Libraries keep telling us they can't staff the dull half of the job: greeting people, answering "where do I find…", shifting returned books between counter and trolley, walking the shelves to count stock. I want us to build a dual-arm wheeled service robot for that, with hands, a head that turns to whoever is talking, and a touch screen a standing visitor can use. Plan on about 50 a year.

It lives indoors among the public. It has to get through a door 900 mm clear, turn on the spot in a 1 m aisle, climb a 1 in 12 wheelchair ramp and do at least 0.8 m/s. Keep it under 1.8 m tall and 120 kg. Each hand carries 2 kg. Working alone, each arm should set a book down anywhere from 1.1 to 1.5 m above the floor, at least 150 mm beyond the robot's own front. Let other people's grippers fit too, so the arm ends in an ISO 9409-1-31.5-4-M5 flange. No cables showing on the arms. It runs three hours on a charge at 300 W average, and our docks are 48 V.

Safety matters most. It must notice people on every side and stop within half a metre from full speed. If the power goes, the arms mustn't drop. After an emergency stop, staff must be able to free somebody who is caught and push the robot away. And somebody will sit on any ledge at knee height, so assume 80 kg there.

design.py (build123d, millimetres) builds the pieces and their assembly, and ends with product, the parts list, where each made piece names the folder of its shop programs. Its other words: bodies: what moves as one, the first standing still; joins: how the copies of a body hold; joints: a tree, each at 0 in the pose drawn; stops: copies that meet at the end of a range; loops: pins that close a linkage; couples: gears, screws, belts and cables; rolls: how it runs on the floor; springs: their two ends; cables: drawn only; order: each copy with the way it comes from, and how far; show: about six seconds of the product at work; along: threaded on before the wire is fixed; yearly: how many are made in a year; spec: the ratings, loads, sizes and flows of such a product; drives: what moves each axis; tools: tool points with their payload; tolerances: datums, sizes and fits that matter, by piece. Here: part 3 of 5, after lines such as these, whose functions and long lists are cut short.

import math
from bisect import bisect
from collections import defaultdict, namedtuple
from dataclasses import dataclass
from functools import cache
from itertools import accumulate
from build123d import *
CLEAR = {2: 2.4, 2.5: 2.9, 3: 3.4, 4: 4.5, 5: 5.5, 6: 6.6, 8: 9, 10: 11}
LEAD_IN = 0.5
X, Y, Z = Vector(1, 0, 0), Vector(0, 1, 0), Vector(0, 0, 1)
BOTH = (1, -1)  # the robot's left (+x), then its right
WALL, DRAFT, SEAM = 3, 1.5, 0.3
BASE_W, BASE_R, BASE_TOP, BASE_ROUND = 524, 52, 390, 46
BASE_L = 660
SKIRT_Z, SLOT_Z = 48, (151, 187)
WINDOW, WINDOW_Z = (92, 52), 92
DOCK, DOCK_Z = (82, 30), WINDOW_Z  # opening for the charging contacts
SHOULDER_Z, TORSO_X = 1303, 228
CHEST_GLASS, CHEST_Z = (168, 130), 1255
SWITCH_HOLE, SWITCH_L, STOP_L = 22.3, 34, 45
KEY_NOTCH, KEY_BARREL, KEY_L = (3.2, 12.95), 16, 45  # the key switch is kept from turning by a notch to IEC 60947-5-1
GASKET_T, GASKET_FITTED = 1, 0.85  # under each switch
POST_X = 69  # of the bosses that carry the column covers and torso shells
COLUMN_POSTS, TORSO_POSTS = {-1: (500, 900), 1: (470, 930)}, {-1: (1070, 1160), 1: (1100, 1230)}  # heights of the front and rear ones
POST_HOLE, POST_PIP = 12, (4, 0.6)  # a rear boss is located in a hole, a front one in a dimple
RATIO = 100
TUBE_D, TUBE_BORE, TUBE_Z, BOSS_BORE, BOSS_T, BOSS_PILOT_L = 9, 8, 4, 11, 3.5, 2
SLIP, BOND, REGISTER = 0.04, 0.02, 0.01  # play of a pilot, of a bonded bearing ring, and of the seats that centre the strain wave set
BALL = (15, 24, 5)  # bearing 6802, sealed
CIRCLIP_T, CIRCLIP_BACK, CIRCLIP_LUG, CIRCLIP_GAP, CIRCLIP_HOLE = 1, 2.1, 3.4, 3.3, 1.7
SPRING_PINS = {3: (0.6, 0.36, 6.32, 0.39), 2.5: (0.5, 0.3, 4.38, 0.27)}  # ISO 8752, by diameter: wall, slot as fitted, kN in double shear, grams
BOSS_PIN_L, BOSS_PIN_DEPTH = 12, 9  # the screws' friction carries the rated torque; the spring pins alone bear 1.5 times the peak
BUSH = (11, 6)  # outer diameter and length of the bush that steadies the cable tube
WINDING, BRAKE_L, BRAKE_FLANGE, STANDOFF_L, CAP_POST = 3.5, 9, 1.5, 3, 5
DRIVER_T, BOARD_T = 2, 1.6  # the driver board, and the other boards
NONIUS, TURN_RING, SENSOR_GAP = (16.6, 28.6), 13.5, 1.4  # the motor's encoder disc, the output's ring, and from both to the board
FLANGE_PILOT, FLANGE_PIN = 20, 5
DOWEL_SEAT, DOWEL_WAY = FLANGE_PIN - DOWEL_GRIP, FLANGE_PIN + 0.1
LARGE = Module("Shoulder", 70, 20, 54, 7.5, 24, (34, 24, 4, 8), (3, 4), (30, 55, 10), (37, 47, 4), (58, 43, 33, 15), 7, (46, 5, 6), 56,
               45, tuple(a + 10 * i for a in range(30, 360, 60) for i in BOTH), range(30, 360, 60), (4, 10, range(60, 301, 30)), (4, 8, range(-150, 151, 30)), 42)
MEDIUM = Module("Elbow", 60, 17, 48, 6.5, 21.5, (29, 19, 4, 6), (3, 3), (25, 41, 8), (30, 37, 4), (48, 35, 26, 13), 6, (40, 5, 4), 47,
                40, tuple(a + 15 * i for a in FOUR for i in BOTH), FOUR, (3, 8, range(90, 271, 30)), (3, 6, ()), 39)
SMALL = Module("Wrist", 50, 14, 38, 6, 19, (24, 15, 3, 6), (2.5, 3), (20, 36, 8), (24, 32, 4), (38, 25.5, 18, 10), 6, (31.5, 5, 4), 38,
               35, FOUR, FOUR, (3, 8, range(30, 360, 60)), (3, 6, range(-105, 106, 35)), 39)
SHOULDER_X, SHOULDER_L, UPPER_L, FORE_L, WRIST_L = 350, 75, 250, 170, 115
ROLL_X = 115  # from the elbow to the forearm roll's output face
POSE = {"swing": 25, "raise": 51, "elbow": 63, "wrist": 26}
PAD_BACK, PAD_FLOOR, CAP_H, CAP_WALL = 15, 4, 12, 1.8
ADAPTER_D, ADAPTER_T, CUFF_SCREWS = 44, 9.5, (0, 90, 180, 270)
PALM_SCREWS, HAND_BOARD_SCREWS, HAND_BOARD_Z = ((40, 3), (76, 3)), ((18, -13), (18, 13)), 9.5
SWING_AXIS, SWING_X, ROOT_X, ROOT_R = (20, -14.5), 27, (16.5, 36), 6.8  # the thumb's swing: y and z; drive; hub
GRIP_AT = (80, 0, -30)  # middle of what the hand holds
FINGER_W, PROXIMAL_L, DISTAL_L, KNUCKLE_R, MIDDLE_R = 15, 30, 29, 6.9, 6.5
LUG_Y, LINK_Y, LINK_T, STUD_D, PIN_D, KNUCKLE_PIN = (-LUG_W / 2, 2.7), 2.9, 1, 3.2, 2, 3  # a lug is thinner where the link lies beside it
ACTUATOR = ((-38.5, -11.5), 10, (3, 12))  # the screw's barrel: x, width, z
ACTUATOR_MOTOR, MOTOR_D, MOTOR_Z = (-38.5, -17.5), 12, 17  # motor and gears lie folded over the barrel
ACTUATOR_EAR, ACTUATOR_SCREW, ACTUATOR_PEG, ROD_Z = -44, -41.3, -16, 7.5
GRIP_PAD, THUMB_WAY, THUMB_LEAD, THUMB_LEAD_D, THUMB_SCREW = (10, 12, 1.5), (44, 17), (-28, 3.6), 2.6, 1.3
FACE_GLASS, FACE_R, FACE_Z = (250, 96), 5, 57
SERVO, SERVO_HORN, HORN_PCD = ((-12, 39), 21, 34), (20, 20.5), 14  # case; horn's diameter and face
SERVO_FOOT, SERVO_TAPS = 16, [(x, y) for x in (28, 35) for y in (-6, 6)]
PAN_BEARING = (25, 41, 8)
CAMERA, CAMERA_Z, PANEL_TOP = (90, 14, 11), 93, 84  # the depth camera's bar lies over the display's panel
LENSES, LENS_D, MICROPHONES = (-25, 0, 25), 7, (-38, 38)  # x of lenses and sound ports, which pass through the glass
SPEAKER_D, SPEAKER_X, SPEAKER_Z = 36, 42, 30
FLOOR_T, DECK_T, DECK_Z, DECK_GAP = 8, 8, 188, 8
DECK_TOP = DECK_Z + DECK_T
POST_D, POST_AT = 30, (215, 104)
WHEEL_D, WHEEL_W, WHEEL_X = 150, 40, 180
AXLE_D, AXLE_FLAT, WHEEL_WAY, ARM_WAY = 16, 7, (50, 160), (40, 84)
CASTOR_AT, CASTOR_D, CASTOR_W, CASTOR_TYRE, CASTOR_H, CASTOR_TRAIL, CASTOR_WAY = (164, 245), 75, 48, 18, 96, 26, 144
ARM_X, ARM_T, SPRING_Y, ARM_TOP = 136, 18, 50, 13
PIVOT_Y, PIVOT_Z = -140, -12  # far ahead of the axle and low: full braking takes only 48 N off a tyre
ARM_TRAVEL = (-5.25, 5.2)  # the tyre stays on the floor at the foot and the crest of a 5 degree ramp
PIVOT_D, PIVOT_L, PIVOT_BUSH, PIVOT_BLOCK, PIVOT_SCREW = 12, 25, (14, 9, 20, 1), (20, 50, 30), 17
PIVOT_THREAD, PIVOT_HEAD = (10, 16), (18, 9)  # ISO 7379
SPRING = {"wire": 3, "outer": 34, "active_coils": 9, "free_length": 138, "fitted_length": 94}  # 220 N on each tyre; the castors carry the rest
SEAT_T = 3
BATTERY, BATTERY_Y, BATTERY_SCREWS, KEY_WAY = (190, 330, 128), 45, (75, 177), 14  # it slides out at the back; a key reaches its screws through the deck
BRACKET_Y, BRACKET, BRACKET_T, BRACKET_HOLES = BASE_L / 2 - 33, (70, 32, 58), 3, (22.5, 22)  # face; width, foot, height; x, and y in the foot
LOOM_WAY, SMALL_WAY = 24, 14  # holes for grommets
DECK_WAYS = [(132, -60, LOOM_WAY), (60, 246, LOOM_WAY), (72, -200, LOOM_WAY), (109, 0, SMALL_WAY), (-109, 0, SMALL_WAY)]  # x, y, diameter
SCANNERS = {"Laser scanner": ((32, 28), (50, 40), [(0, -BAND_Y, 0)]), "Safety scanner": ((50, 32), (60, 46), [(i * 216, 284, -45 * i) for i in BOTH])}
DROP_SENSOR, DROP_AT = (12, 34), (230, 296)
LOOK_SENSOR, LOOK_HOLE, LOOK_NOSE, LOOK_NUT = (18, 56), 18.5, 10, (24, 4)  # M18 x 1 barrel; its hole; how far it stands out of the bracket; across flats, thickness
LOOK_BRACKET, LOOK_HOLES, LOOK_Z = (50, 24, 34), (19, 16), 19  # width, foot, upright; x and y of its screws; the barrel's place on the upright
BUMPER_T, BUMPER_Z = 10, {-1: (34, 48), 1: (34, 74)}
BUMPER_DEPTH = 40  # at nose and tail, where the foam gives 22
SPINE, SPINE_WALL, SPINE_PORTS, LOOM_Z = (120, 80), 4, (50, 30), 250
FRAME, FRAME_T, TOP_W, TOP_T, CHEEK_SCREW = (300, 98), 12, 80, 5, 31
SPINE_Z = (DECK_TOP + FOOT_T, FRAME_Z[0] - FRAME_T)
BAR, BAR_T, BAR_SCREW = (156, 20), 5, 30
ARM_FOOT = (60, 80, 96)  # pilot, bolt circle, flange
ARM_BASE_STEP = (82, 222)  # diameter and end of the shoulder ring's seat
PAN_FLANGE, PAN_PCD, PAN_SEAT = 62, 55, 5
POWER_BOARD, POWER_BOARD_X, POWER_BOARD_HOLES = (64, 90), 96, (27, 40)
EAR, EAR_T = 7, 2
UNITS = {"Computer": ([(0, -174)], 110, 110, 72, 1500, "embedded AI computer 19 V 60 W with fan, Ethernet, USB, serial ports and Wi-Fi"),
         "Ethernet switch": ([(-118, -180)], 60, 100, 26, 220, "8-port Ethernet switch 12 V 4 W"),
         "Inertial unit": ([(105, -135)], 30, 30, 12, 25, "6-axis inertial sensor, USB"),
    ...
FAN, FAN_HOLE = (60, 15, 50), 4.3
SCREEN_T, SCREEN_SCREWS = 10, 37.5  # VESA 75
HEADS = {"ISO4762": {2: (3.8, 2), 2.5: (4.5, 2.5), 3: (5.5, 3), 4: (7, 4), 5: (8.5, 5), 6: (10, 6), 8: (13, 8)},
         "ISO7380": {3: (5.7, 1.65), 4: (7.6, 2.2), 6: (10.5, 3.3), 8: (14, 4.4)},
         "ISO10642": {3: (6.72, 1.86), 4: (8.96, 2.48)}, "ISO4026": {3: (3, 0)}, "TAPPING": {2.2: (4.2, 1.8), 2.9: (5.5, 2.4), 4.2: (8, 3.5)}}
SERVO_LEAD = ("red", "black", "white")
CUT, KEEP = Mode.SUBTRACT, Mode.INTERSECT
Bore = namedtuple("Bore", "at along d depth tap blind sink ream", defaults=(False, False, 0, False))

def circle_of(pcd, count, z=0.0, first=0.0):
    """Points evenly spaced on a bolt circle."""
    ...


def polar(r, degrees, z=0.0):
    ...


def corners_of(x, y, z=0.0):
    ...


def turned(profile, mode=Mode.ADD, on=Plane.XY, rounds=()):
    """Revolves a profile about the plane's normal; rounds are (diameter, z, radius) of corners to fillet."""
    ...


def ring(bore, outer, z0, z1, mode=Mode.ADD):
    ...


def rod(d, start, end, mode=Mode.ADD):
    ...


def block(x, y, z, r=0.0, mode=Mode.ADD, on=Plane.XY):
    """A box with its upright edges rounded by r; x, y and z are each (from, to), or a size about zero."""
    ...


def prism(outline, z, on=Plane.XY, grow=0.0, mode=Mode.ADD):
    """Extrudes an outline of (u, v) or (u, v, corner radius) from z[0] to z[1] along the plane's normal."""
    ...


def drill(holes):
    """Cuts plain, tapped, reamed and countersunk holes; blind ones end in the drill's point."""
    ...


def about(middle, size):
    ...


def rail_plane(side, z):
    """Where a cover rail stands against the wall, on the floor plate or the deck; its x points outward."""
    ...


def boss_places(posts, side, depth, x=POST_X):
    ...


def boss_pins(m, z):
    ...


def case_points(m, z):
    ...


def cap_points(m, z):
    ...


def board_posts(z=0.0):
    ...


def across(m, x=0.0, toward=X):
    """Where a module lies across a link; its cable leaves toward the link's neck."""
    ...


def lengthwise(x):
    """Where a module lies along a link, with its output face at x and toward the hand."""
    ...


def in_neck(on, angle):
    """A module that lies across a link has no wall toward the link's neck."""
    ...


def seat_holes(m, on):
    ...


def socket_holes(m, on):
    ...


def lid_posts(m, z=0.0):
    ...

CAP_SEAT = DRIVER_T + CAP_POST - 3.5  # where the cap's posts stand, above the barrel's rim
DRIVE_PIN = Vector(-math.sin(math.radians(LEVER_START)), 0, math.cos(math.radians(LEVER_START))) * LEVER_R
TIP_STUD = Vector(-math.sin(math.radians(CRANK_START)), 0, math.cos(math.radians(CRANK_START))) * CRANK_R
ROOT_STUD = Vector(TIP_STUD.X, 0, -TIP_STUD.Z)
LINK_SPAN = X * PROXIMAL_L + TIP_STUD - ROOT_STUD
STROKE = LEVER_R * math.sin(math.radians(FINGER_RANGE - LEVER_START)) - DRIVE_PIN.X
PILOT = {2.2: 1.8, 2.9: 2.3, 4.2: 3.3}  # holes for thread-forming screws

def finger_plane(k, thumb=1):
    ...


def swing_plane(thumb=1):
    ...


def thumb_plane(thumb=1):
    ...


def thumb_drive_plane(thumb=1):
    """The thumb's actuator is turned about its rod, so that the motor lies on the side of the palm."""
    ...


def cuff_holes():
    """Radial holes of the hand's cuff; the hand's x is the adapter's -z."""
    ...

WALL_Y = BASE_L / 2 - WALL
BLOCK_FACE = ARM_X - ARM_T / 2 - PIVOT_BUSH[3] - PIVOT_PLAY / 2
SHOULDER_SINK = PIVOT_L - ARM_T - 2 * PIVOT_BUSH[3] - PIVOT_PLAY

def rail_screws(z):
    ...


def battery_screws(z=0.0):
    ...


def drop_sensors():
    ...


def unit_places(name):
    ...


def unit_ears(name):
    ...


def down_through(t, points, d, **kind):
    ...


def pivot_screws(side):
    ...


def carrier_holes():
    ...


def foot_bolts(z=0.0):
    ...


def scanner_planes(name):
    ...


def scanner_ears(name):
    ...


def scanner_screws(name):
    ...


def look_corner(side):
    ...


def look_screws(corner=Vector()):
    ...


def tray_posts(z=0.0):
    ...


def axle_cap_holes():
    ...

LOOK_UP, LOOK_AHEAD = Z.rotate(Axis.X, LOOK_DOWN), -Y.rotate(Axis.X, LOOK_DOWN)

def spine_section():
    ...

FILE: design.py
def spine_holes():
    return [*(Bore(p, way * Z, 8, 21, tap=True) for z, way in zip(SPINE_Z, BOTH) for p in corners_of(*SPINE_PORTS, z)),
            *(Bore(p, -j * Y, 4, SPINE_WALL, tap=True) for posts in (COLUMN_POSTS, TORSO_POSTS) for j in BOTH for p in boss_places(posts, j, SPINE[1] / 2, BAR_SCREW)),
            *(Bore((0, j * SPINE[1] / 2, LOOM_Z), -j * Y, LOOM_WAY, SPINE_WALL) for j in BOTH)]


def make_spine():
    with BuildPart() as spine:
        extrude(Plane.XY.offset(SPINE_Z[0]) * spine_section(), SPINE_Z[1] - SPINE_Z[0])
        drill(spine_holes())
    return spine.part


def cheek_screws(z=0.0):
    return corners_of((FRAME[0] - FRAME_T) / 2, CHEEK_SCREW, z)


def shoulder_plate_outline():
    with BuildSketch() as plan:
        RectangleRounded(*FRAME, 3)
        RectangleRounded(60, 44, 12, mode=CUT)
    return plan.sketch


def shoulder_plate_holes():
    return [*down_through(FRAME_T, corners_of(*SPINE_PORTS), CLEAR[8]), *down_through(FRAME_T, cheek_screws(), CLEAR[6]),
            *down_through(FRAME_T, [p + X * POWER_BOARD_X for p in corners_of(*POWER_BOARD_HOLES)], 3, tap=True)]


def make_shoulder_plate():
    with BuildPart() as plate:
        extrude(shoulder_plate_outline(), FRAME_T)
        drill(shoulder_plate_holes())
    return plate.part


def neck_plate_outline():
    with BuildSketch() as plan:
        RectangleRounded(FRAME[0], TOP_W, 3)
        Circle(PAN_BEARING[0] / 2 + 1.5, mode=CUT)
        with GridLocations(170, 0, 2, 1):
            RectangleRounded(70, 40, 12, mode=CUT)
    return plan.sketch


def neck_plate_holes():
    return [*down_through(TOP_T, cheek_screws(), CLEAR[6]), *down_through(TOP_T, circle_of(PAN_PCD, 4, 0, 45), 3, tap=True),
            *down_through(TOP_T, [Vector(y, -x) for x, y in SERVO_TAPS], CLEAR[3], sink=7)]


def make_neck_plate():
    with BuildPart() as plate:
        extrude(neck_plate_outline(), TOP_T)
        drill(neck_plate_holes())
    return plate.part


def cheek_holes():
    return [*down_through(FRAME_T, circle_of(ARM_FOOT[1], 6), CLEAR[5]), *down_through(FRAME_T, [polar(ARM_FOOT[1] / 2, 90)], DOWEL_WAY),
            *(Bore((i * CHEEK_SCREW, j * FRAME[1] / 2, FRAME_T / 2), -j * Y, 6, 17, tap=True, blind=True) for i in BOTH for j in BOTH)]


def make_shoulder_cheek():
    with BuildPart() as cheek:
        block(FRAME[1], FRAME[1], (0, FRAME_T), 3)
        turned([(0, 0), (ARM_FOOT[0] + 1, 0), (ARM_FOOT[0], LEAD_IN), (ARM_FOOT[0], FRAME_T), (0, FRAME_T)], CUT)
        drill(cheek_holes())
    return cheek.part


FIRST_FACE = SHOULDER_X - SHOULDER_L
ARM_BASE_L = FIRST_FACE - FRAME[0] / 2


def arm_base_profile():
    m, (step, x), (pilot, _, flange) = LARGE, ARM_BASE_STEP, ARM_FOOT
    return [(m.d + 2.4, m.cap_z, 0.3), (m.outer, m.cap_z, LEAD_IN), (m.outer, FIRST_FACE - x), (step, FIRST_FACE - x, LEAD_IN), (step, ARM_BASE_L - 14),
            (flange, ARM_BASE_L - 14, LEAD_IN), (flange, ARM_BASE_L, LEAD_IN), (pilot - SLIP, ARM_BASE_L), (pilot - SLIP, ARM_BASE_L + 4, LEAD_IN),
            (50, ARM_BASE_L + 4, LEAD_IN), (50, m.board_z + 18), (m.d, m.board_z + 18), (m.d, m.cap_end, 0.3), (m.d + 2.4, m.cap_end)]


def arm_base_holes():
    step, x = ARM_BASE_STEP
    return [*(Bore(p, -Z, 5, 10, tap=True, blind=True) for p in circle_of(ARM_FOOT[1], 6, ARM_BASE_L)),
            Bore(polar(ARM_FOOT[1] / 2, 90, ARM_BASE_L), -Z, DOWEL_SEAT, 5, blind=True, ream=True),
            *seat_holes(LARGE, Plane.XY),
            *(Bore(polar(step / 2, a, FIRST_FACE - x + 8), -polar(1, a), 3, 6.2, tap=True) for a in (90, 270))]


def make_arm_base():
    with BuildPart() as base:
        turned(arm_base_profile())
        drill(arm_base_holes())
    return base.part


def pan_housing_profile():
    d, top = PAN_BEARING[1], PAN_SEAT + PAN_BEARING[2]
    return [(d - 4, 0), (PAN_FLANGE, 0, LEAD_IN), (PAN_FLANGE, PAN_SEAT, LEAD_IN), (d + 7, PAN_SEAT), (d + 7, top, LEAD_IN), (d + SLIP, top, LEAD_IN),
            (d + SLIP, PAN_SEAT), (d - 4, PAN_SEAT)]


def pan_housing_holes():
    return [Bore(p, Z, CLEAR[3], PAN_SEAT) for p in circle_of(PAN_PCD, 4, 0, 45)]


def make_pan_housing():
    with BuildPart() as housing:
        turned(pan_housing_profile())
        drill(pan_housing_holes())
    return housing.part


def bar_holes(side):
    """A front bar's outer holes pass the screws of its bosses, a rear bar's are tapped for them."""
    inner, outer = ([X * (i * x) for i in BOTH] for x in (BAR_SCREW, POST_X))
    return down_through(BAR_T, inner, CLEAR[4]) + (down_through(BAR_T, outer, 4, tap=True) if side > 0 else down_through(BAR_T, outer, 5.5))


def make_cover_bar(side):
    with BuildPart() as bar:
        block(*BAR, (0, BAR_T), 3)
        drill(bar_holes(side))
    return bar.part


def boss_outside(depth, foot):
    """An ABS boss. Its foot is solvent-cemented to the ABS wall whose outside lies at depth; its far end is held by a screw alone."""
    return [(foot, 0), (foot, 2), (15, foot - 13), (15, depth - WALL - SPINE[1] / 2 - BAR_T, 0.4)]


def make_front_boss(depth, foot):
    outside, pip = boss_outside(depth, foot), POST_PIP[0] - 0.3
    length = outside[-1][1]
    with BuildPart() as boss:
        turned([(0, -1), (pip, -1, 0.5), (pip, 0), *outside, (PILOT[4.2], length, LEAD_IN), (PILOT[4.2], length - 17), (0, length - 17)])
    return boss.part


def make_rear_boss(depth, foot):
    outside, spigot = boss_outside(depth, foot), POST_HOLE - 0.3
    length = outside[-1][1]
    with BuildPart() as boss:
        turned([(9, -2), (spigot, -2, 0.3), (spigot, 0), *outside, (5, length), (5, length - 4), (9, length - 4)])
    return boss.part


def make_screen_clamp():
    with BuildPart() as clamp:
        block(18, CHEST_GLASS[1] + 26, (0, SCREEN_T + 5), 2)
        block(20, CHEST_GLASS[1] + 2, (0, SCREEN_T), mode=CUT)
        drill([Bore((0, j * SCREEN_SCREWS, SCREEN_T), Z, CLEAR[3], 5) for j in BOTH])
    return clamp.part


def make_distribution_board():
    with BuildPart() as board:
        block(*POWER_BOARD, (0, BOARD_T))
        drill([Bore(p, Z, 3.2, BOARD_T) for p in corners_of(*POWER_BOARD_HOLES)])
    return board.part


# ---------------------------------------------------------------- bought parts


def make_screw(name):
    standard, size = name.split()
    d, length = map(float, size.lstrip("M").split("x"))
    head, high = HEADS[standard][d]
    tip = [(0.2 * d, -length), (d, 0.8 * d - length)] if standard == "TAPPING" else [(d, -length, 0.12 * d)]
    top = {"ISO4762": [(d, 0), (head, 0), (head, high, 0.1 * d)], "ISO10642": [(d, -high), (head, 0)], "ISO4026": [(d, 0)]}.get(
        standard, [(d, 0), (head, 0), (head, 0.2 * high), (0.85 * head, 0.6 * high), (0.6 * head, high)])
    with BuildPart() as screw:
        turned([(0, -length), *tip, *top, (0, top[-1][1])])
        with BuildSketch(Plane.XY.offset(top[-1][1])):
            RegularPolygon(d * (0.4 if standard == "ISO4762" else 0.28), 6, major_radius=False)
        extrude(amount=-0.4 * d, mode=CUT)
    return screw.part


def make_lock_nut():
    with BuildPart() as nut:
        with BuildSketch():
            RegularPolygon(3.5, 6, major_radius=False)
        extrude(amount=3.2)
        turned([(0, 3.2), (6.6, 3.2), (6.6, 5, 0.5), (0, 5)])
        ring(0, 4, 0, 5, CUT)
    return nut.part


def make_pin(d, length, knurl=0):
    with BuildPart() as pin:
        turned([(0, 0), (d, 0, 0.1 * d), (d, length, 0.1 * d), (0, length)])
        if knurl:
            ring(0, d + 0.09, length - knurl, length - 0.1 * d)
    return pin.part


def make_spring_pin(d):
    wall, slot = SPRING_PINS[d][:2]
    with BuildPart() as pin:
        turned([(d - 2 * wall, 0), (d - wall, 0), (d, wall), (d, BOSS_PIN_L - wall), (d - wall, BOSS_PIN_L), (d - 2 * wall, BOSS_PIN_L)])
        block(slot, (-d, 0), (0, BOSS_PIN_L), mode=CUT)
    return pin.part


def make_grommet(d, wall, length):
    with BuildPart() as grommet:
        turned([(d - 2 * wall, -length, wall / 3), (d + wall / 4, -length, wall / 3), (d + wall / 4, 0), (d + 2.4, 0), (d + 2.4, wall),
                (d - 2 * wall, wall, wall / 2)])
    return grommet.part


def make_standoff(m, length, stud):
    with BuildPart() as standoff:
        with BuildSketch():
            RegularPolygon({2: 4, 3: 5.5}[m] / 2, 6, major_radius=False)
        extrude(amount=length)
        ring(0, m, -stud, 0)
        ring(0, m, max(length - 9, 0.3), length, CUT)
    return standoff.part


def make_shoulder_screw():
    (m, length), (head, high), shoulder = PIVOT_THREAD, PIVOT_HEAD, PIVOT_D - SLIP
    with BuildPart() as screw:
        turned([(0, -PIVOT_L - length), (m, -PIVOT_L - length, 0.8), (m, -PIVOT_L), (shoulder, -PIVOT_L), (shoulder, 0), (head, 0), (head, high, 0.8), (0, high)])
        with BuildSketch(Plane.XY.offset(high)):
            RegularPolygon(3, 6, major_radius=False)
        extrude(amount=-4, mode=CUT)
    return screw.part


def make_pivot_bush():
    d, length, flange, t = PIVOT_BUSH
    with BuildPart() as bush:
        turned([(PIVOT_D, t - length), (d + 0.06, t - length, 0.3), (d + 0.06, 0), (flange, 0), (flange, t), (PIVOT_D, t)])
    return bush.part


AXLE_END = ARM_X - ARM_T / 2 - WHEEL_X


def make_hub_motor_stator():
    with BuildPart() as stator:
        turned([(8, AXLE_END), (AXLE_D - SLIP, AXLE_END, LEAD_IN), (AXLE_D - SLIP, AXLE_END + ARM_T), (20, AXLE_END + ARM_T), (20, -14), (108, -14),
                (108, 14), (20, 14), (20, 17), (0, 17), (0, -14), (8, -14)])
        block((AXLE_FLAT, 10), 20, (AXLE_END, AXLE_END + ARM_T), mode=CUT)
    return stator.part


def make_hub_motor_rotor():
    half = WHEEL_W / 2 - 1
    with BuildPart() as hub:
        turned([(20.1, -half), (120, -half, 1), (120, half, 1), (0, half), (0, 17.3), (20.1, 17.3), (20.1, 14.3), (109, 14.3), (109, -14.3), (20.1, -14.3)])
    return hub.part


def make_tyre():
    half = WHEEL_W / 2
    with BuildPart() as tyre:
        turned([(120, -half), (WHEEL_D, -half), (WHEEL_D, half), (120, half)], rounds=[(WHEEL_D, -half, 12), (WHEEL_D, half, 12)])
    return tyre.part


CASTOR_AXLE = Vector(0, CASTOR_TRAIL, CASTOR_D / 2 - CASTOR_H)


def make_castor_stem():
    with BuildPart() as stem:
        turned([(0, -40), (10, -40), (10, -9), (34, -9), (34, -4), (10, -4), (10, 15, 1), (0, 15)])
        with BuildSketch():
            RegularPolygon(8.5, 6, major_radius=False)
        extrude(amount=-4)
    return stem.part


def make_castor_fork():
    half = CASTOR_W / 2 - CASTOR_TYRE - 0.2
    with BuildPart() as fork:
        prism([(-12, -12), (-12, -45, 8), (CASTOR_TRAIL - 8, CASTOR_AXLE.Z - 16, 10), (CASTOR_TRAIL + 24, CASTOR_AXLE.Z - 4, 12), (16, -12)], (-half, half), Plane.YZ)
        ring(0, 34, -17, -9.2)
        ring(0, 10.2, -40.2, 0, CUT)
        rod(8.2, CASTOR_AXLE - X * 10, CASTOR_AXLE + X * 10, CUT)
    return fork.part


def make_castor_wheels():
    out, inner = CASTOR_W / 2, CASTOR_W / 2 - CASTOR_TYRE
    with BuildPart() as wheels:
        turned([(0, 0), (8, 0), (8, inner), (CASTOR_D, inner), (CASTOR_D, out), (54, out), (50, out - 2), (0, out - 2)],
               on=Plane(CASTOR_AXLE, Y, X), rounds=[(CASTOR_D, inner, 5), (CASTOR_D, out, 5)])
        mirror(about=Plane.YZ)
    return wheels.part


def make_battery():
    with BuildPart() as pack:
        block(*BATTERY[:2], (0, BATTERY[2]), 12)
        fillet(pack.edges().group_by(Axis.Z)[-1], 5)
        block(2 * BATTERY_SCREWS[0] + 24, 2 * BATTERY_SCREWS[1] + 20, (0, 4), 6)
        block((BATTERY[0] / 2, BATTERY[0] / 2 + 8), about(DECK_WAYS[0][1] - BATTERY_Y, 50), (90, 115), 1)  # power socket
        drill([Bore(p, Z, CLEAR[6], 4) for p in corners_of(*BATTERY_SCREWS)])
    return pack.part


def make_unit(name):
    """A cased unit with two mounting ears and cooling ribs."""
    width, length, high = UNITS[name][1:4]
    with BuildPart() as case:
        block(width, length, (0, high), 3)
        block(min(width, 30), length + 4 * EAR, (0, EAR_T), 2)
        with Locations((0, 0, high)), GridLocations(8, 0, width // 8 - 1, 1):
            Box(3, length - 12, 4, mode=CUT)
        drill([Bore(p, Z, CLEAR[4], EAR_T) for p in unit_ears(name)])
    return case.part


def make_drop_sensor():
    d, high = DROP_SENSOR
    with BuildPart() as sensor:
        with BuildSketch():
            RegularPolygon(8.5, 6, major_radius=False)
        extrude(amount=4)
        turned([(0, -FLOOR_T), (d, -FLOOR_T, LEAD_IN), (d, high, 2), (0, high)])
    return sensor.part


def make_front_drop_sensor():
    d, length = LOOK_SENSOR
    with BuildPart() as sensor:
        turned([(0, 0.5), (d - 4, 0.5), (d - 4, 0), (d, 0, LEAD_IN), (d, length, 2), (0, length)])
    return sensor.part


def make_sensor_nut():
    flats, t = LOOK_NUT
    with BuildPart() as nut:
        with BuildSketch():
            RegularPolygon(flats / 2, 6, major_radius=False)
            Circle(LOOK_SENSOR[0] / 2, mode=CUT)
        extrude(amount=t)
    return nut.part


def make_scanner(name):
    (d, low), (wide, high), _ = SCANNERS[name]
    with BuildPart() as scanner:
        turned([(0, 0), (d, 0), (d, -DECK_T - low), (0, -DECK_T - low)], rounds=[(d, -DECK_T - low, 8)])
        block(wide, wide, (0, high), 10)
        block(wide + 4 * EAR, 20, (0, EAR_T), 2)
        drill([Bore(p, Z, CLEAR[4], EAR_T) for p in scanner_ears(name)])
    return scanner.part


def bracket_taps():
    return [Bore((i * BRACKET_HOLES[0], 0, 0), -Y, 3, 6, tap=True) for i in BOTH]


def make_depth_camera():
    with BuildPart() as camera:
        block(90, 25, (0, 25), 10, on=Plane.XZ)
        drill(bracket_taps() + [Bore((x, -25, 0), Y, 10, 1) for x in (-32, -12, 18, 32)])
    return camera.part


def make_dock_block():
    with BuildPart() as holder:
        block(DOCK[0] - 2, DOCK[1] - 2, (0, 33), 4, on=Plane.XZ)
        for i in BOTH:
            block(about(i * 20, 28), 18, (33, 35), 3, on=Plane.XZ)
        drill(bracket_taps())
    return holder.part


def make_pad(width, length, high, r):
    with BuildPart() as part:
        block(width, length, (0, high), r)
    return part.part


def make_sonar():
    with BuildPart() as sonar:
        block(46, 26, (-14, 0), 3)
        drill([Bore((i * 12, 0, 0), -Z, 16, 2) for i in BOTH])
    return sonar.part


def make_contact_edge(side):
    with BuildPart() as edge:
        block(BASE_W + 2 * BUMPER_T, BASE_L + 2 * BUMPER_DEPTH, BUMPER_Z[side], BASE_R + BUMPER_T)
        fillet(edge.edges().group_by(Axis.Z)[0] + edge.edges().group_by(Axis.Z)[-1], 4)
        block(BASE_W, BASE_L, BUMPER_Z[side], BASE_R, CUT)
        block(2 * BASE_W, (side * SEAM, side * BASE_L), BUMPER_Z[side], mode=KEEP)
    return edge.part


def fan_screws(z=0.0):
    return corners_of(FAN[2] / 2, FAN[2] / 2, z)

def make_fan():
    size, high, _ = FAN
    with BuildPart() as fan:
        block(size, size, (-high, 0), 4)
        ring(26, size - 3, -high, 0, CUT)
        with PolarLocations(21, 7), Locations(Location((0, 0, -high / 2), (40, 0, 0))):  # blades
            Box(17, 13, 1)
        drill([Bore(p, -Z, FAN_HOLE, high) for p in fan_screws()])
    return fan.part


def screen_taps():
    return [Bore(p, -Z, 3, 6, tap=True) for p in corners_of(SCREEN_SCREWS, SCREEN_SCREWS, SCREEN_T)]


def make_chest_screen():
    with BuildPart() as screen:
        block(*CHEST_GLASS, (-WALL, 0), 5.5)
        block(CHEST_GLASS[0] - 4, CHEST_GLASS[1] - 4, (0, SCREEN_T), 4)
        drill(screen_taps())
    return screen.part


def make_head_display():
    """Its y points down."""
    with BuildPart() as display:
        block(*FACE_GLASS, (0, 2), FACE_R)
        block(FACE_GLASS[0] - 14, (FACE_Z - PANEL_TOP, FACE_GLASS[1] / 2 - 6), (2, 9), 3)
        drill([Bore((x, FACE_Z - CAMERA_Z, 0), Z, d, 2) for row, d in ((LENSES, LENS_D + 0.4), (MICROPHONES, 1.5)) for x in row])
    return display.part


def make_head_camera():
    with BuildPart() as bar:
        block(*CAMERA[:2], (0, CAMERA[2]), 2)
        for x in LENSES:
            rod(LENS_D, (x, 0, 0), (x, 0, -2))
        drill([Bore((x, 0, 0), Z, 1.5, 2) for x in MICROPHONES])
    return bar.part


def make_speaker():
    with BuildPart() as speaker:
        turned([(0, 3), (12, 3), (SPEAKER_D - 6, 0), (SPEAKER_D, 0), (SPEAKER_D, 3), (18, 6), (18, 9), (0, 9)])
    return speaker.part


def servo_taps():
    return [Bore((x, y, SERVO[2] / 2), -Z, 3, 5, tap=True) for x, y in SERVO_TAPS]


def make_servo():
    end = SERVO[0][1]
    with BuildPart() as case:
        block(*SERVO, 2)
        block((end - 3, end), 2 * SERVO_FOOT + 8, 20)
        ring(0, 6.1, -20, 20, CUT)
        drill(servo_taps() + [Bore((end, j * SERVO_FOOT, 0), -X, 3.2, 3) for j in BOTH])
    return case.part


def horn_taps():
    return [Bore(p, -j * Z, 2.5, 3.2, tap=True) for j in BOTH for p in circle_of(HORN_PCD, 4, j * SERVO_HORN[1])]


def make_servo_horn():
    d, face = SERVO_HORN
    with BuildPart() as horn:
        ring(0, d, -face, face)
        ring(6, d + 1, 3.2 - face, face - 3.2, CUT)
        drill(horn_taps())
    return horn.part


def make_stop_button():
    with BuildPart() as button:
        turned([(0, -STOP_L), (20, -STOP_L), (20, -13), (22, -13), (22, 0), (29.5, 0), (29.5, 11, 1), (20, 11), (20, 20), (40, 20), (40, 34), (0, 34)], rounds=[(40, 34, 8)])
    return button.part


def make_power_switch():
    with BuildPart() as switch:
        turned([(0, -SWITCH_L), (18, -SWITCH_L), (18, -13), (22, -13), (22, 0), (26, 0), (26, 2.5, 1), (17, 2.5), (17, 1.5), (0, 1.5)])
    return switch.part


def make_key_switch():
    """Its key is drawn out."""
    with BuildPart() as lock:
        turned([(0, -KEY_BARREL), (22, -KEY_BARREL), (22, 0), (30, 0), (30, 9, 1.5), (19, 9), (19, 10.5, 0.6), (0, 10.5)])
        block(KEY_NOTCH[0] - 0.2, (9, KEY_NOTCH[1] - 0.25), (-3.4, -GASKET_T), 1)
        block(2, 8, (2, 11), mode=CUT)
    return lock.part


def make_key_contacts():
    with BuildPart() as contacts:
        block(30, 34, (-20, -12), 2)
        with GridLocations(20, 0, 2, 1), Locations((0, 0, -20)):
            Box(10, 40, KEY_L - 20, align=(Align.CENTER, Align.CENTER, Align.MAX))
        ring(0, 22.1, -KEY_BARREL, 0, CUT)
    return contacts.part


# ---------------------------------------------------------------- where each copy goes, and in which order

PLACES, BODIES = defaultdict(list), defaultdict(list, frame=[])
JOINS, JOINTS, STOPS, LOOPS, COUPLES, DRIVES, SPRINGS, TOOLS, CABLES, ORDER = ([] for _ in range(10))
# Cap screws are of class 12.9, button and sunk screws 10.9.
# Every metal thread is set with medium thread lock, which also seals the radial holes of the reducers.
SCREWS = {"Screw M2x4": "ISO4762 M2x4", "Screw M2.5x5": "ISO4762 M2.5x5", "Screw M2.5x8": "ISO4762 M2.5x8", "Screw M3x10": "ISO4762 M3x10",
          "Screw M3x35": "ISO4762 M3x35", "Screw M3x40": "ISO4762 M3x40", "Screw M3x45": "ISO4762 M3x45", "Screw M4x10": "ISO4762 M4x10",
          "Screw M5x10": "ISO4762 M5x10", "Screw M5x20": "ISO4762 M5x20", "Screw M6x12": "ISO4762 M6x12", "Screw M6x20": "ISO4762 M6x20",
          "Screw M8x30": "ISO4762 M8x30", "Button screw M3x6": "ISO7380 M3x6", "Button screw M4x8": "ISO7380 M4x8", "Button screw M4x25": "ISO7380 M4x25",
          "Button screw M8x20": "ISO7380 M8x20", "Sunk screw M3x6": "ISO10642 M3x6", "Sunk screw M3x8": "ISO10642 M3x8",
          "Sunk screw M4x8": "ISO10642 M4x8", "Sunk screw M4x10": "ISO10642 M4x10", "Sunk screw M4x12": "ISO10642 M4x12", "Set screw M3x4": "ISO4026 M3x4",
          "Lock nut M4": "ISO10511 M4", "Tapping screw 2.2x6.5": "TAPPING 2.2x6.5", "Tapping screw 2.2x9.5": "TAPPING 2.2x9.5",
          "Tapping screw 2.2x16": "TAPPING 2.2x16", "Tapping screw 2.9x9.5": "TAPPING 2.9x9.5", "Tapping screw 4.2x19": "TAPPING 4.2x19"}
PINS = {"Drive pin": (PIN_D, 10, 2.2), "Knuckle pin": (KNUCKLE_PIN, 14, 2.6), "Middle pin": (PIN_D, 14, 2.6), "Thumb axle": (3, 30, 4),
        "Dowel": (FLANGE_PIN, 8, 0)}  # diameter, length, knurl
STANDOFFS = {"Driver standoff": (2, STANDOFF_L, 3), "Cap standoff": (2, CAP_POST, 4), "Board standoff": (3, 10, 6)}


class Spot:
    """A place on a body: pieces are put there, and points and ways are given in its coordinates."""

    def __init__(self, body, where=Location()):
        self.body, self.where = body, where

    def __mul__(self, shift):
        return Spot(self.body, self.where * (shift.location if isinstance(shift, Plane) else shift))

    def on(self, body):
        return Spot(body, self.where)

    def point(self, p=(0, 0, 0)):
        return (self.where * Pos(Vector(p))).position

    def way(self, v):
        return (self.point(v) - self.point()).normalized()

    def put(self, piece, at=(0, 0, 0), up=None):
        PLACES[piece].append(self.where * (Pos(Vector(at)) if up is None else Plane(Vector(at), z_dir=up).location))
        BODIES[self.body].append(f"{piece}-{len(PLACES[piece])}")
        return BODIES[self.body][-1]


class Bench:
    """Steps of assembly: the main line, or with a name a group that is built aside."""

    def __init__(self, name=None):
        self.name, self.steps = name, [] if name else ORDER

    def step(self, copies, way, travel):
        self.steps.append({"put": copies, "from": way, "travel": travel} if self.steps else {"put": copies})

    def fit(self, spot, piece, way=Z, travel=120, **joined):
        """Puts one copy; joined names the kind of join and the copy that it is joined to."""
        copy = spot.put(piece)
        self.step([copy], spot.way(way), travel)
        JOINS.extend([copy, other, kind] for kind, other in joined.items())
        return copy

    def drive(self, spot, piece, points, way=Z, travel=50):
        """Screws, pins or posts that go in side by side, heads toward way."""
        copies = [spot.put(piece, p, way) for p in points]
        self.step(copies, spot.way(way), travel)
        return copies

    def sink(self, spot, piece, holes):
        """Screws that each go in along their own hole; a countersunk head seats in its cone."""
        for h in holes:
            under = (h.sink - HEADS["ISO10642"][math.floor(h.d)][0]) / 2 if h.sink else 0
            self.drive(spot, piece, [Vector(h.at) + h.along * under], -h.along, 15)

    def mount(self, group, way, travel=150):
        ORDER.append({"group": group.name, "steps": group.steps})
        self.step(["@" + group.name], way, travel)


def hinge(name, on, moves, at, axis, span=None, kind="hinge", **more):
    JOINTS.append({"name": name, "type": kind, "on": on, "moves": moves, "at": at, "axis": axis, **({"range": list(span)} if span else {}), **more})


def bearing(bench, fixed, turning, name, way, seat=None, shaft=None):
    outer, inner = fixed.put(f"{name} outer ring"), turning.put(f"{name} inner ring")
    bench.step([outer, inner], fixed.way(way), 100)
    JOINS.extend([race, other, kind] for race, other, kind in ((outer, seat, "glue"), (inner, shaft, "press")) if other)
    return outer, inner


def up_by(z):
    return Pos(0, 0, z)


def joint_module(m, name, case, output, capped, pinned):
    """Builds one module aside; case and output lie on the two links that it joins."""
    size, fast = m.name, case.on(f"{name} rotor")
    front, rotor, motor, module = (Bench(f"{name} {part}") for part in ("output bearing", "rotor", "motor", "module"))
    front.fit(case, f"{size} bearing housing")
    _, race = bearing(front, case * up_by(m.roller_z), output * up_by(m.roller_z), f"{size} crossed roller bearing", -Z)
    cap = front.fit(case, f"{size} bearing cap", -Z)
    front.drive(case, "Screw M2.5x8", cap_points(m, m.cap_z), -Z)
    front.fit(case * up_by(m.flange_t + 0.5), f"{size} lip seal", -Z, press=cap)

    shaft = rotor.fit(fast, f"{size} rotor shaft")
    magnets = rotor.fit(fast, f"{size} motor rotor", glue=shaft)
    rotor.fit(fast * up_by(m.brake_z + 7.5 - BUSH[1]), "Tube bush", press=shaft)
    housing = motor.fit(case, f"{size} motor housing")
    stator = motor.fit(case, f"{size} motor stator", glue=housing)
    _, inner = bearing(motor, case * up_by(m.spline_end + 1.5), fast * up_by(m.spline_end + 1.5), "Rotor bearing", Z, seat=housing)
    motor.mount(rotor, case.way(Z))
    JOINS.append([inner, shaft, "press"])
    cam = motor.fit(fast, f"{size} wave generator", -Z, press=shaft)
    motor.fit(fast * up_by(m.cam_z - CIRCLIP_T), "Shaft circlip", -Z, 20, snap=shaft)

    flange = module.fit(output, f"{size} output flange")
    if pinned:
        module.fit(output * Pos(m.output[0] / 2, 0, -3), "Dowel", -Z, 30, press=flange)
    tube = module.fit(output, f"{size} cable tube", glue=flange)
    module.fit(output * up_by(3) * Rot(180, 0, 0), "Joint grommet", Z, 20, glue=flange)
    module.mount(front, case.way(Z))
    JOINS.append([race, flange, "glue"])
    cup = module.fit(output, f"{size} flexspline")
    pins = [(output * Plane(p, (p.X, p.Y, 0), Z)).put(f"Flexspline spring pin {m.pins[0]}") for p in boss_pins(m, m.roller_end - BOSS_PIN_DEPTH)]
    module.step(pins, output.way(Z), 100)  # each slot lies in the line of the load
    JOINS.extend([pin, flange, "press"] for pin in pins)
    module.drive(output, f"Screw M{m.boss[2]}x10", circle_of(m.boss[1], m.boss[3], m.roller_end + BOSS_T), Z, 100)
    module.fit(case, f"{size} circular spline")
    module.mount(motor, case.way(Z))
    bearing(module, case * up_by(m.stack_end + 0.5), fast * up_by(m.stack_end + 0.5), "Rotor bearing", Z, shaft=shaft)
    module.fit(case * up_by(m.stack_end + 0.5 + BALL[2]), "Wave washer")
    module.fit(case, f"{size} end shield")
    brake, disc = (case * up_by(m.brake_z)).put(f"{size} brake"), (fast * up_by(m.brake_z)).put(f"{size} brake disc")
    module.step([brake, disc], case.way(Z), 60)
    JOINS.append([disc, shaft, "glue"])  # only its hub is bonded; the disc floats on the hub
    module.drive(case, f"Screw M3x{m.case_l}", case_points(m, m.brake_z + BRAKE_FLANGE), Z, 70)
    module.fit(fast * up_by(m.brake_z), "Motor encoder ring", glue=shaft)
    module.fit(output * up_by(m.board_z - SENSOR_GAP - 2.5), "Output encoder ring", glue=tube)
    module.drive(case, "Driver standoff", board_posts(m.brake_z + BRAKE_L))
    board = module.fit(case * up_by(m.board_z), "Driver board")
    module.fit(case * up_by(m.board_z + DRIVER_T), "Joint grommet", Z, 20, glue=board)
    module.drive(case, "Cap standoff" if capped else "Screw M2x4", board_posts(m.board_z + DRIVER_T))
    motor_leads(m, case)
    return module, [stator, magnets], [cam, cup]


def cable(d, *through, finish="black rubber"):
    CABLES.append({"d": d, "finish": finish, "through": [[spot.body, spot.point(p), spot.way(v)] for spot, p, v in through]})


def cores(d, apart, *through, colours):
    """Cores that lie side by side along apart, a way at the first point, and stay so round each bend."""
    gaps, ways = [through[0][0].way(apart) * d], [spot.way(v) for spot, _, v in through]
    for a, b in zip(ways, ways[1:]):
        gaps.append(gaps[-1] - (a + b) * (gaps[-1].dot(b) / (1 + a.dot(b))))
    for k, colour in enumerate(colours):
        shifts = [Pos(gap * ((len(colours) - 1) / 2 - k)) for gap in gaps]
        cable(d, *((Spot(spot.body, shift * spot.where), p, v) for shift, (spot, p, v) in zip(shifts, through)), finish=f"{colour} plastic")


def finger(name, root, bench):
    """Hangs the link and the two phalanges on a knuckle lug."""
    near, far, link = root.on(f"{name} proximal"), root.on(f"{name} distal") * Pos(PROXIMAL_L, 0, 0), root.on(f"{name} link")
    bench.fit(link * Plane(ROOT_STUD + Y * LINK_Y, LINK_SPAN, Y), "Finger link", Z, 30)
    distal = bench.fit(far, "Finger distal phalanx", -Y, 30)
    proximal = bench.fit(near, "Finger proximal phalanx", Z, 40)
    for pin, at in (("Knuckle pin", Vector()), ("Middle pin", X * PROXIMAL_L), ("Drive pin", DRIVE_PIN)):
        JOINS.append([*bench.drive(near, pin, [at - Y * (PINS[pin][1] / 2)], Y, 30), proximal, "press"])
    bench.fit(near * Pos(PROXIMAL_L / 2, 0, 0.5 - MIDDLE_R - GRIP_PAD[2]), "Finger pad", -Z, 20, glue=proximal)
    bench.fit(far * Pos(DISTAL_L - 10, 0, 1.5 - MIDDLE_R - GRIP_PAD[2]), "Finger pad", -Z, 20, glue=distal)
    hinge(f"{name} knuckle", root.body, near.body, root.point(), root.way(Y))
    hinge(f"{name} middle joint", near.body, far.body, far.point(), root.way(Y))
    hinge(f"{name} link", root.body, link.body, root.point(ROOT_STUD + Y * (LINK_Y + LINK_T / 2)), root.way(Y))
    LOOPS.append({"between": [link.body, far.body], "at": far.point(TIP_STUD + Y * (LINK_Y + LINK_T / 2)), "axis": root.way(Y)})


def finger_drive(name, root, moved, bench, case=None):
    """Lays an actuator in with its fork at the drive pin; its case may be turned about the rod."""
    ram, case = root.on(f"{name} rod"), case or root
    pair = [case.put("Finger actuator"), ram.put("Finger actuator rod")]
    bench.step(pair, case.way(Z), 60)
    hinge(name, root.body, ram.body, root.point((ACTUATOR[0][1], 0, ROD_Z)), root.way(X), (0, round(STROKE, 1)), "slide")
    LOOPS.append({"between": [ram.body, moved], "at": root.point(DRIVE_PIN), "axis": root.way(Y), "type": "slot", "along": root.way(Z)})
    DRIVES.append({"joint": name, "by": pair, "rated": 70, "peak": 100, "speed": 11, "brake": True})  # no brake, but a self-locking screw


def hand(side, word, wrist):
    thumb, bench, digit = -side, Bench(f"{word} hand"), Bench(f"{word} thumb")
    shell = bench.fit(wrist, f"{word.title()} palm")
    swing, axis = wrist.on(f"{word} thumb base"), Vector(0, thumb * SWING_AXIS[0], SWING_AXIS[1])
    base = digit.fit(swing, f"{word.title()} thumb base")
    JOINS.append([*digit.drive(swing * swing_plane(thumb), "Drive pin", [DRIVE_PIN - Y * (5 * thumb)], thumb * Y, 30), base, "press"])
    root, ball = swing * thumb_plane(thumb), swing * thumb_drive_plane(thumb)
    finger_drive(f"{word} thumb", root, f"{word} thumb proximal", digit, ball)
    finger(f"{word} thumb", root, digit)
    digit.fit(ball, "Thumb cover")
    digit.drive(ball, "Tapping screw 2.2x9.5", [(ACTUATOR_SCREW, 0, THUMB_SCREW)], -Z)
    bench.mount(digit, wrist.way(-Z), 60)
    JOINS.append([*bench.drive(wrist, "Thumb axle", [axis + X * (ROOT_X[0] - 5)], X, 90), shell, "press"])
    hinge(f"{word} thumb root", wrist.body, swing.body, wrist.point(axis + X * SWING_X), wrist.way(-thumb * X))
    finger_drive(f"{word} thumb swing", wrist * swing_plane(thumb), swing.body, bench)
    bench.drive(wrist * swing_plane(thumb), "Tapping screw 2.2x6.5", [(ACTUATOR_SCREW, 0, 5)])
    for k, name in enumerate(f"{word} {n}" for n in FINGERS):
        root, digit = wrist * finger_plane(k, thumb), Bench(name)
        digit.fit(root, "Finger frame")
        finger(name, root, digit)
        bench.mount(digit, root.way(X), 60)
        finger_drive(name, root, f"{name} proximal", bench)
        bench.drive(root, "Tapping screw 2.2x9.5", [(ACTUATOR_SCREW, 0, 5)])
        cores(0.7, Y, (wrist, (34, thumb * (16, 9, -4, -15)[k], HAND_BOARD_Z + BOARD_T + 0.5), X + Z * 0.3), (root, (ACTUATOR_MOTOR[0], 0, MOTOR_Z - 3), X), colours=SERVO_LEAD)
    bench.fit(wrist * up_by(HAND_BOARD_Z), "Hand controller")
    bench.drive(wrist, "Tapping screw 2.2x6.5", [(x, thumb * y, HAND_BOARD_Z + BOARD_T) for x, y in HAND_BOARD_SCREWS])
    bench.fit(wrist, f"{word.title()} palm cover")
    bench.drive(wrist, "Tapping screw 2.2x16", [(x, thumb * y, 11) for x, y in PALM_SCREWS])
    return bench


def first_joint(side):
    return Spot("frame") * Plane((side * FIRST_FACE, 0, SHOULDER_Z), -side * Y, -side * X)


def arm_axis(name, m, on, moves, case, output, axis, span, capped=False, pinned=False):
    bench, motor, gear = joint_module(m, name, case, output, capped, capped or pinned)
    hinge(name, on.body, moves.body, case.point(Z * (m.roller_z + m.roller[2] / 2)), axis, span)
    hinge(f"{name} rotor", case.body, f"{name} rotor", case.point(Z * m.stack_z), axis)
    COUPLES.append({"follows": f"{name} rotor", "drive": name, "ratio": -RATIO if case.body == on.body else RATIO, "between": gear, "unit": True})
    DRIVES.append({"joint": name, "by": motor, "brake": True, **RATINGS[m.name]})
    return bench


def arm_links(side, word):
    shoulder = Spot(f"{word} shoulder") * Pos(side * SHOULDER_X, 0, SHOULDER_Z) * Rot(-POSE["swing"], 0, 0) * Plane((0, 0, 0), side * X, -Y)
    upper = shoulder.on(f"{word} upper arm") * Rot(0, 0, -side * POSE["raise"])
    fore = upper.on(f"{word} forearm") * Pos(UPPER_L, 0, 0) * Rot(0, 0, -side * POSE["elbow"])
    yoke = fore.on(f"{word} wrist yoke") * Pos(FORE_L, 0, 0)
    wrist = yoke.on(f"{word} wrist") * Rot(0, 0, -side * POSE["wrist"])
    return shoulder, upper, fore, yoke, wrist, wrist.on(f"{word} hand") * Pos(WRIST_L, 0, 0)


def limits(span, posed=0):
    return -span - posed, span - posed


def sunk_screw(sizes):
    return f"Sunk screw M{sizes[0]}x{sizes[1]}"


def shoulder_unit(side, word):
    """The first joint in its base, bolted to a cheek of the shoulder frame."""
    case, shoulder, bench = first_joint(side), arm_links(side, word)[0], Bench(f"{word} arm base")
    module = arm_axis(f"{word} shoulder swing", LARGE, case, shoulder, case, shoulder * lengthwise(-SHOULDER_L), -X, limits(175, POSE["swing"]))
    base = bench.fit(case, "Arm base")
    bench.fit(case * Pos(polar(ARM_FOOT[1] / 2, 90, ARM_BASE_L - 4)), "Dowel", press=base)
    bench.mount(module, case.way(-Z))
    bench.sink(case, sunk_screw(LARGE.radial), seat_holes(LARGE, Plane.XY))
    bench.fit(case * up_by(ARM_BASE_L), "Shoulder cheek")
    bench.drive(case, "Screw M5x20", circle_of(ARM_FOOT[1], 6, ARM_BASE_L + FRAME_T))
    return bench


def arm(side, word, line):
    shoulder, upper, fore, yoke, wrist, tool = arm_links(side, word)

    def house(bench, link, m, on, module):
        for a in (a for a in m.radial[2] if in_neck(on, a)):  # plugs keep the grease in
            module.drive(link * on, "Set screw M3x4", [polar(m.d / 2 - 0.5, a, m.mount_z)], polar(1, a), 15)
        bench.mount(module, (link * on).way(-Z))
        bench.sink(link, sunk_screw(m.radial), seat_holes(m, on))

    def cap(m, case):
        line.fit(case * up_by(m.rim + m.face), f"{m.name} joint cap", Z, 30)
        line.drive(case, "Screw M2x4", board_posts(m.rim + m.face + CAP_SEAT + 1.5))

    def bolt(m, output, lid=True):
        pcd, _, count = m.output
        line.drive(output, "Screw M5x10", circle_of(pcd, count, -PAD_FLOOR, 180 / count), -Z)
        if lid:
            line.fit(output * up_by(-PAD_BACK), f"{m.name} pad lid", -Z, 30)
            line.drive(output, "Screw M2.5x8", lid_posts(m, -PAD_FLOOR - 4.5), -Z)

    line.fit(shoulder, "Shoulder link", X)
    line.sink(shoulder, sunk_screw(LARGE.collar), socket_holes(LARGE, lengthwise(-SHOULDER_L)))
    second, second_out = shoulder * across(LARGE, 0, -X), upper * across(LARGE)
    module = arm_axis(f"{word} shoulder raise", LARGE, shoulder, upper, second, second_out, shoulder.way(side * Z), limits(120, -POSE["raise"]), True)
    house(line, shoulder, LARGE, across(LARGE, 0, -X), module)
    cap(LARGE, second)
    line.fit(upper, "Upper arm", -Z)
    bolt(LARGE, second_out)

    third, third_out, fourth, fourth_out = fore * across(MEDIUM), upper * across(MEDIUM, UPPER_L), fore * lengthwise(ROLL_X), yoke * lengthwise(ROLL_X - FORE_L)
    bench = Bench(f"{word} forearm")
    bench.fit(fore, "Forearm")
    # Each roll module goes in first, with its leads on it; they are led out through the empty barrel, and joined to the cross module under its cap.
    house(bench, fore, SMALL, lengthwise(ROLL_X), arm_axis(f"{word} forearm roll", SMALL, fore, yoke, fourth, fourth_out, fore.way(side * X), limits(175)))
    house(bench, fore, MEDIUM, across(MEDIUM), arm_axis(f"{word} elbow", MEDIUM, upper, fore, third, third_out, fore.way(-side * Z), limits(135, POSE["elbow"]), True))
    line.mount(bench, fore.way(Z))
    bolt(MEDIUM, third_out)
    cap(MEDIUM, third)
    line.fit(yoke, "Wrist yoke", X, 40)
    line.sink(yoke, sunk_screw(SMALL.collar), socket_holes(SMALL, lengthwise(ROLL_X - FORE_L)))

    fifth, fifth_out, sixth, sixth_out = wrist * across(SMALL), yoke * across(SMALL), wrist * lengthwise(WRIST_L), tool * lengthwise(0)
    bench = Bench(f"{word} wrist")
    bench.fit(wrist, "Wrist link")
    house(bench, wrist, SMALL, lengthwise(WRIST_L), arm_axis(f"{word} hand roll", SMALL, wrist, tool, sixth, sixth_out, wrist.way(side * X), limits(180), pinned=True))
    house(bench, wrist, SMALL, across(SMALL), arm_axis(f"{word} wrist bend", SMALL, yoke, wrist, fifth, fifth_out, wrist.way(-side * Z), limits(120, POSE["wrist"]), True))
    line.mount(bench, wrist.way(Z))
    bolt(SMALL, fifth_out)
    cap(SMALL, fifth)

    adapter = line.fit(sixth_out, "Hand adapter", -Z, 30)
    line.fit(sixth_out * up_by(-ADAPTER_T) * Rot(180, 0, 0), "Small grommet", Z, 20, press=adapter)
    bolt(SMALL, sixth_out, lid=False)
    line.mount(hand(side, word, tool), tool.way(X), 30)
    line.sink(tool, "Sunk screw M3x8", cuff_holes())
    TOOLS.append({"on": f"{word.title()} palm-1", "at": tool.point(GRIP_AT), "payload_kg": 2})
    arm_cables(side, word, (first_joint(side), second, third, fourth, fifth, sixth), (shoulder, upper, fore, yoke, wrist, tool))


def wheel(side, word, line):
    """A hub motor on its sprung arm."""
    arm_, bench = Spot(f"{word} wheel arm") * Pos(side * ARM_X, 0, WHEEL_D / 2), Bench(f"{word} wheel arm")
    hub = Spot(f"{word} wheel") * Plane((side * WHEEL_X, 0, WHEEL_D / 2), Z, side * X)
    lever_ = bench.fit(arm_ * Plane.YZ.offset(-ARM_T / 2), "Swing arm")
    for i in BOTH:
        JOINS.append([*bench.drive(arm_, "Pivot bush", [(i * ARM_T / 2, PIVOT_Y, PIVOT_Z)], i * X), lever_, "press"])
    bench.fit(FIXED * Plane((pivot_screws(side)[0].X, PIVOT_Y, SKIRT_Z), side * X, Z), "Pivot block", -X)
    bench.drive(FIXED, "Pivot screw", [(side * (BLOCK_FACE - SHOULDER_SINK + PIVOT_L), PIVOT_Y, WHEEL_D / 2 + PIVOT_Z)], side * X)
    motor = [hub.on(arm_.body).put("Hub motor stator"), hub.put("Hub motor rotor"), hub.put("Tyre")]
    bench.step(motor, side * X, 80)
    bench.fit(arm_ * up_by(AXLE_FLAT), "Axle cap")
    bench.drive(arm_ * up_by(AXLE_FLAT), "Screw M6x20", [h.at for h in axle_cap_holes()])
    bench.fit(arm_ * Pos(0, SPRING_Y, ARM_TOP), "Spring seat")
    bench.drive(arm_, "Screw M6x12", [(0, SPRING_Y, ARM_TOP + 4)])
    line.mount(bench, Z, 200)
    line.drive(FIXED * up_by(SKIRT_Z - FLOOR_T), "Screw M6x20", pivot_screws(side), -Z, 25)
    foot = arm_ * Pos(0, SPRING_Y, ARM_TOP + SEAT_T)  # the spring goes in at its free length and the deck presses it down
    SPRINGS.append({"copy": line.fit(foot.on("frame"), "Wheel spring"), "from": ["frame", foot.point(Z * SPRING["fitted_length"])], "to": [arm_.body, foot.point()]})
    hinge(f"{word} suspension", "frame", arm_.body, arm_.point((0, PIVOT_Y, PIVOT_Z)), X, ARM_TRAVEL)
    STOPS.extend({"joint": f"{word} suspension", "at": end, "between": [lever_, "Floor plate-1"]} for end in ARM_TRAVEL)
    hinge(f"{word} wheel", arm_.body, hub.body, hub.point(), X)
    DRIVES.append({"joint": f"{word} wheel", "by": motor[:2], "rated": 8, "peak": 20, "speed": 764, "brake": True})


def end_bracket(line, end, piece):
    bracket, bench = FIXED * Plane((0, end * BRACKET_Y, SKIRT_Z), -end * X, Z), Bench(piece.lower())
    bench.fit(bracket, "Sensor bracket")
    unit = bracket * up_by(WINDOW_Z - SKIRT_Z)
    bench.fit(unit, piece, -Y)
    bench.drive(unit, "Button screw M3x6", [(i * BRACKET_HOLES[0], BRACKET_T, 0) for i in BOTH], Y)
    line.mount(bench, end * Y)
    line.drive(bracket, "Button screw M4x8", [(i * BRACKET_HOLES[0], BRACKET_HOLES[1], BRACKET_T) for i in BOTH])


def look_barrel(side):
    """A front drop sensor's axis, from the bracket's front face backward."""
    return FIXED * Plane(look_corner(side) + LOOK_UP * LOOK_Z, X, -LOOK_AHEAD)


def front_drop_sensor(side, word, line):
    bench, barrel_ = Bench(f"{word} drop sensor"), look_barrel(side)
    bench.fit(barrel_ * up_by(-LOOK_NOSE), "Front drop sensor")
    bench.fit(barrel_ * up_by(BRACKET_T), "Sensor nut", -Z, 30)
    bench.fit(FIXED * Pos(look_corner(side)), "Drop sensor bracket", LOOK_AHEAD, 60)
    bench.fit(barrel_ * up_by(-LOOK_NUT[1]), "Sensor nut", -Z, 30)
    line.mount(bench, Z, 100)
    line.drive(FIXED, "Button screw M4x8", look_screws(look_corner(side)))


def scanners(line, name):
    line.step([(FIXED * on).put(name) for on in scanner_planes(name)], Z, 60)
    line.drive(FIXED * up_by(EAR_T), "Button screw M4x8", scanner_screws(name))


def cover_rails(line, z):
    for side in BOTH:
        line.fit(FIXED * rail_plane(side, z), "Cover rail")
    line.drive(FIXED, "Button screw M4x8", rail_screws(z))


def chassis(line):
    floor = line.fit(FIXED * up_by(SKIRT_Z - FLOOR_T), "Floor plate")
    line.drive(FIXED, "Frame post", corners_of(*POST_AT, SKIRT_Z))
    line.drive(FIXED, "Button screw M8x20", corners_of(*POST_AT, SKIRT_Z - FLOOR_T), -Z, 25)
    carrier = FIXED * up_by(BUMPER_Z[-1][0])
    line.fit(carrier, "Bumper carrier", -Z, 25)
    line.sink(carrier, "Sunk screw M4x12", carrier_holes())
    for side, word in SIDES:
        wheel(side, word, line)
    cover_rails(line, SKIRT_Z)
    end_bracket(line, -1, "Depth camera")
    line.drive(FIXED, "Drop sensor", drop_sensors())

    deck = Bench("deck")
    plate = deck.fit(FIXED * up_by(DECK_Z), "Deck")
    for x, y, d in DECK_WAYS:
        deck.fit(FIXED * Pos(x, y, DECK_TOP), "Large grommet" if d == LOOM_WAY else "Small grommet", Z, 20, press=plate)
    deck.step([FIXED.put("Castor post", p) for p in corners_of(*CASTOR_AT, CASTOR_H)], -Z, 30)
    deck.drive(FIXED, "Button screw M8x20", corners_of(*CASTOR_AT, DECK_TOP))
    for k, p in enumerate(corners_of(*CASTOR_AT, CASTOR_H), 1):
        deck.step([FIXED.put("Castor stem", p), Spot(f"castor {k}").put("Castor fork", p), Spot(f"castor {k} wheels").put("Castor wheels", p)], -Z, 30)
        hinge(f"castor {k} swivel", "frame", f"castor {k}", p - Z * 20, Z)
        hinge(f"castor {k} wheels", f"castor {k}", f"castor {k} wheels", p + CASTOR_AXLE, X)
    deck.drive(FIXED, "Spring seat", [(i * ARM_X, SPRING_Y, DECK_Z) for i in BOTH], -Z)
    deck.drive(FIXED, "Screw M6x12", [(i * ARM_X, SPRING_Y, DECK_Z - 4) for i in BOTH], -Z)
    deck.drive(FIXED, "Tray post", tray_posts(DECK_TOP))
    deck.drive(FIXED, "Screw M6x20", tray_posts(DECK_Z), -Z)
    line.mount(deck, Z, 250)
    line.drive(FIXED, "Button screw M8x20", corners_of(*POST_AT, DECK_TOP))
    line.fit(FIXED * Pos(0, BATTERY_Y, SKIRT_Z), "Battery", Y, 480)
    line.drive(FIXED, "Screw M6x12", battery_screws(SKIRT_Z + 4), Z, 170)
    end_bracket(line, 1, "Charging contact block")
    cover_rails(line, DECK_TOP)
    scanners(line, "Laser scanner")
    for side, word in SIDES:
        front_drop_sensor(side, word, line)
    line.step([FIXED.put(name, at) for name in UNITS for at in unit_places(name)], Z, 100)
    line.drive(FIXED * up_by(EAR_T), "Button screw M4x8", [at + ear for name in UNITS for at in unit_places(name) for ear in unit_ears(name)], Z, 100)

    column = Bench("spine")
    spine = column.fit(FIXED, "Spine")
    for end in BOTH:
        column.fit(FIXED * Plane((0, end * SPINE[1] / 2, LOOM_Z), X, end * Y), "Large grommet", Z, 20, press=spine)
    column.fit(FIXED * up_by(DECK_TOP), "Column foot", -Z)
    column.drive(FIXED, "Screw M8x30", corners_of(*SPINE_PORTS, DECK_TOP), -Z)
    line.mount(column, Z)
    line.drive(FIXED, "Button screw M8x20", foot_bolts(SPINE_Z[0]))
    return floor


def skirt_wall(x, z):
    """A place on the inside of the skirt's front wall; its z points outward."""
    return FIXED * Pos(x, -WALL_Y, SKIRT_Z) * Rot(-DRAFT, 0, 0) * up_by(z - SKIRT_Z) * Plane.XZ


def hang_cover(line, bench, posts, end, way):
    """Each half has bars of its own on the spine. All cover screws go in from behind, those of the front half while the back is open."""
    face = SPINE[1] / 2
    for z in posts[end]:
        line.fit(FIXED * Plane((0, end * face, z), X, end * Y), "Rear cover bar" if end > 0 else "Cover bar")
    line.drive(FIXED, "Screw M4x10", boss_places(posts, end, face + BAR_T, BAR_SCREW), end * Y)
    line.mount(bench, way, 200)
    if end > 0:
        line.drive(FIXED, "Screw M4x10", boss_places(posts, end, face + BAR_T + 4), Y, 100)
    else:
        line.drive(FIXED, "Tapping screw 4.2x19", boss_places(posts, end, face), Y, 120)
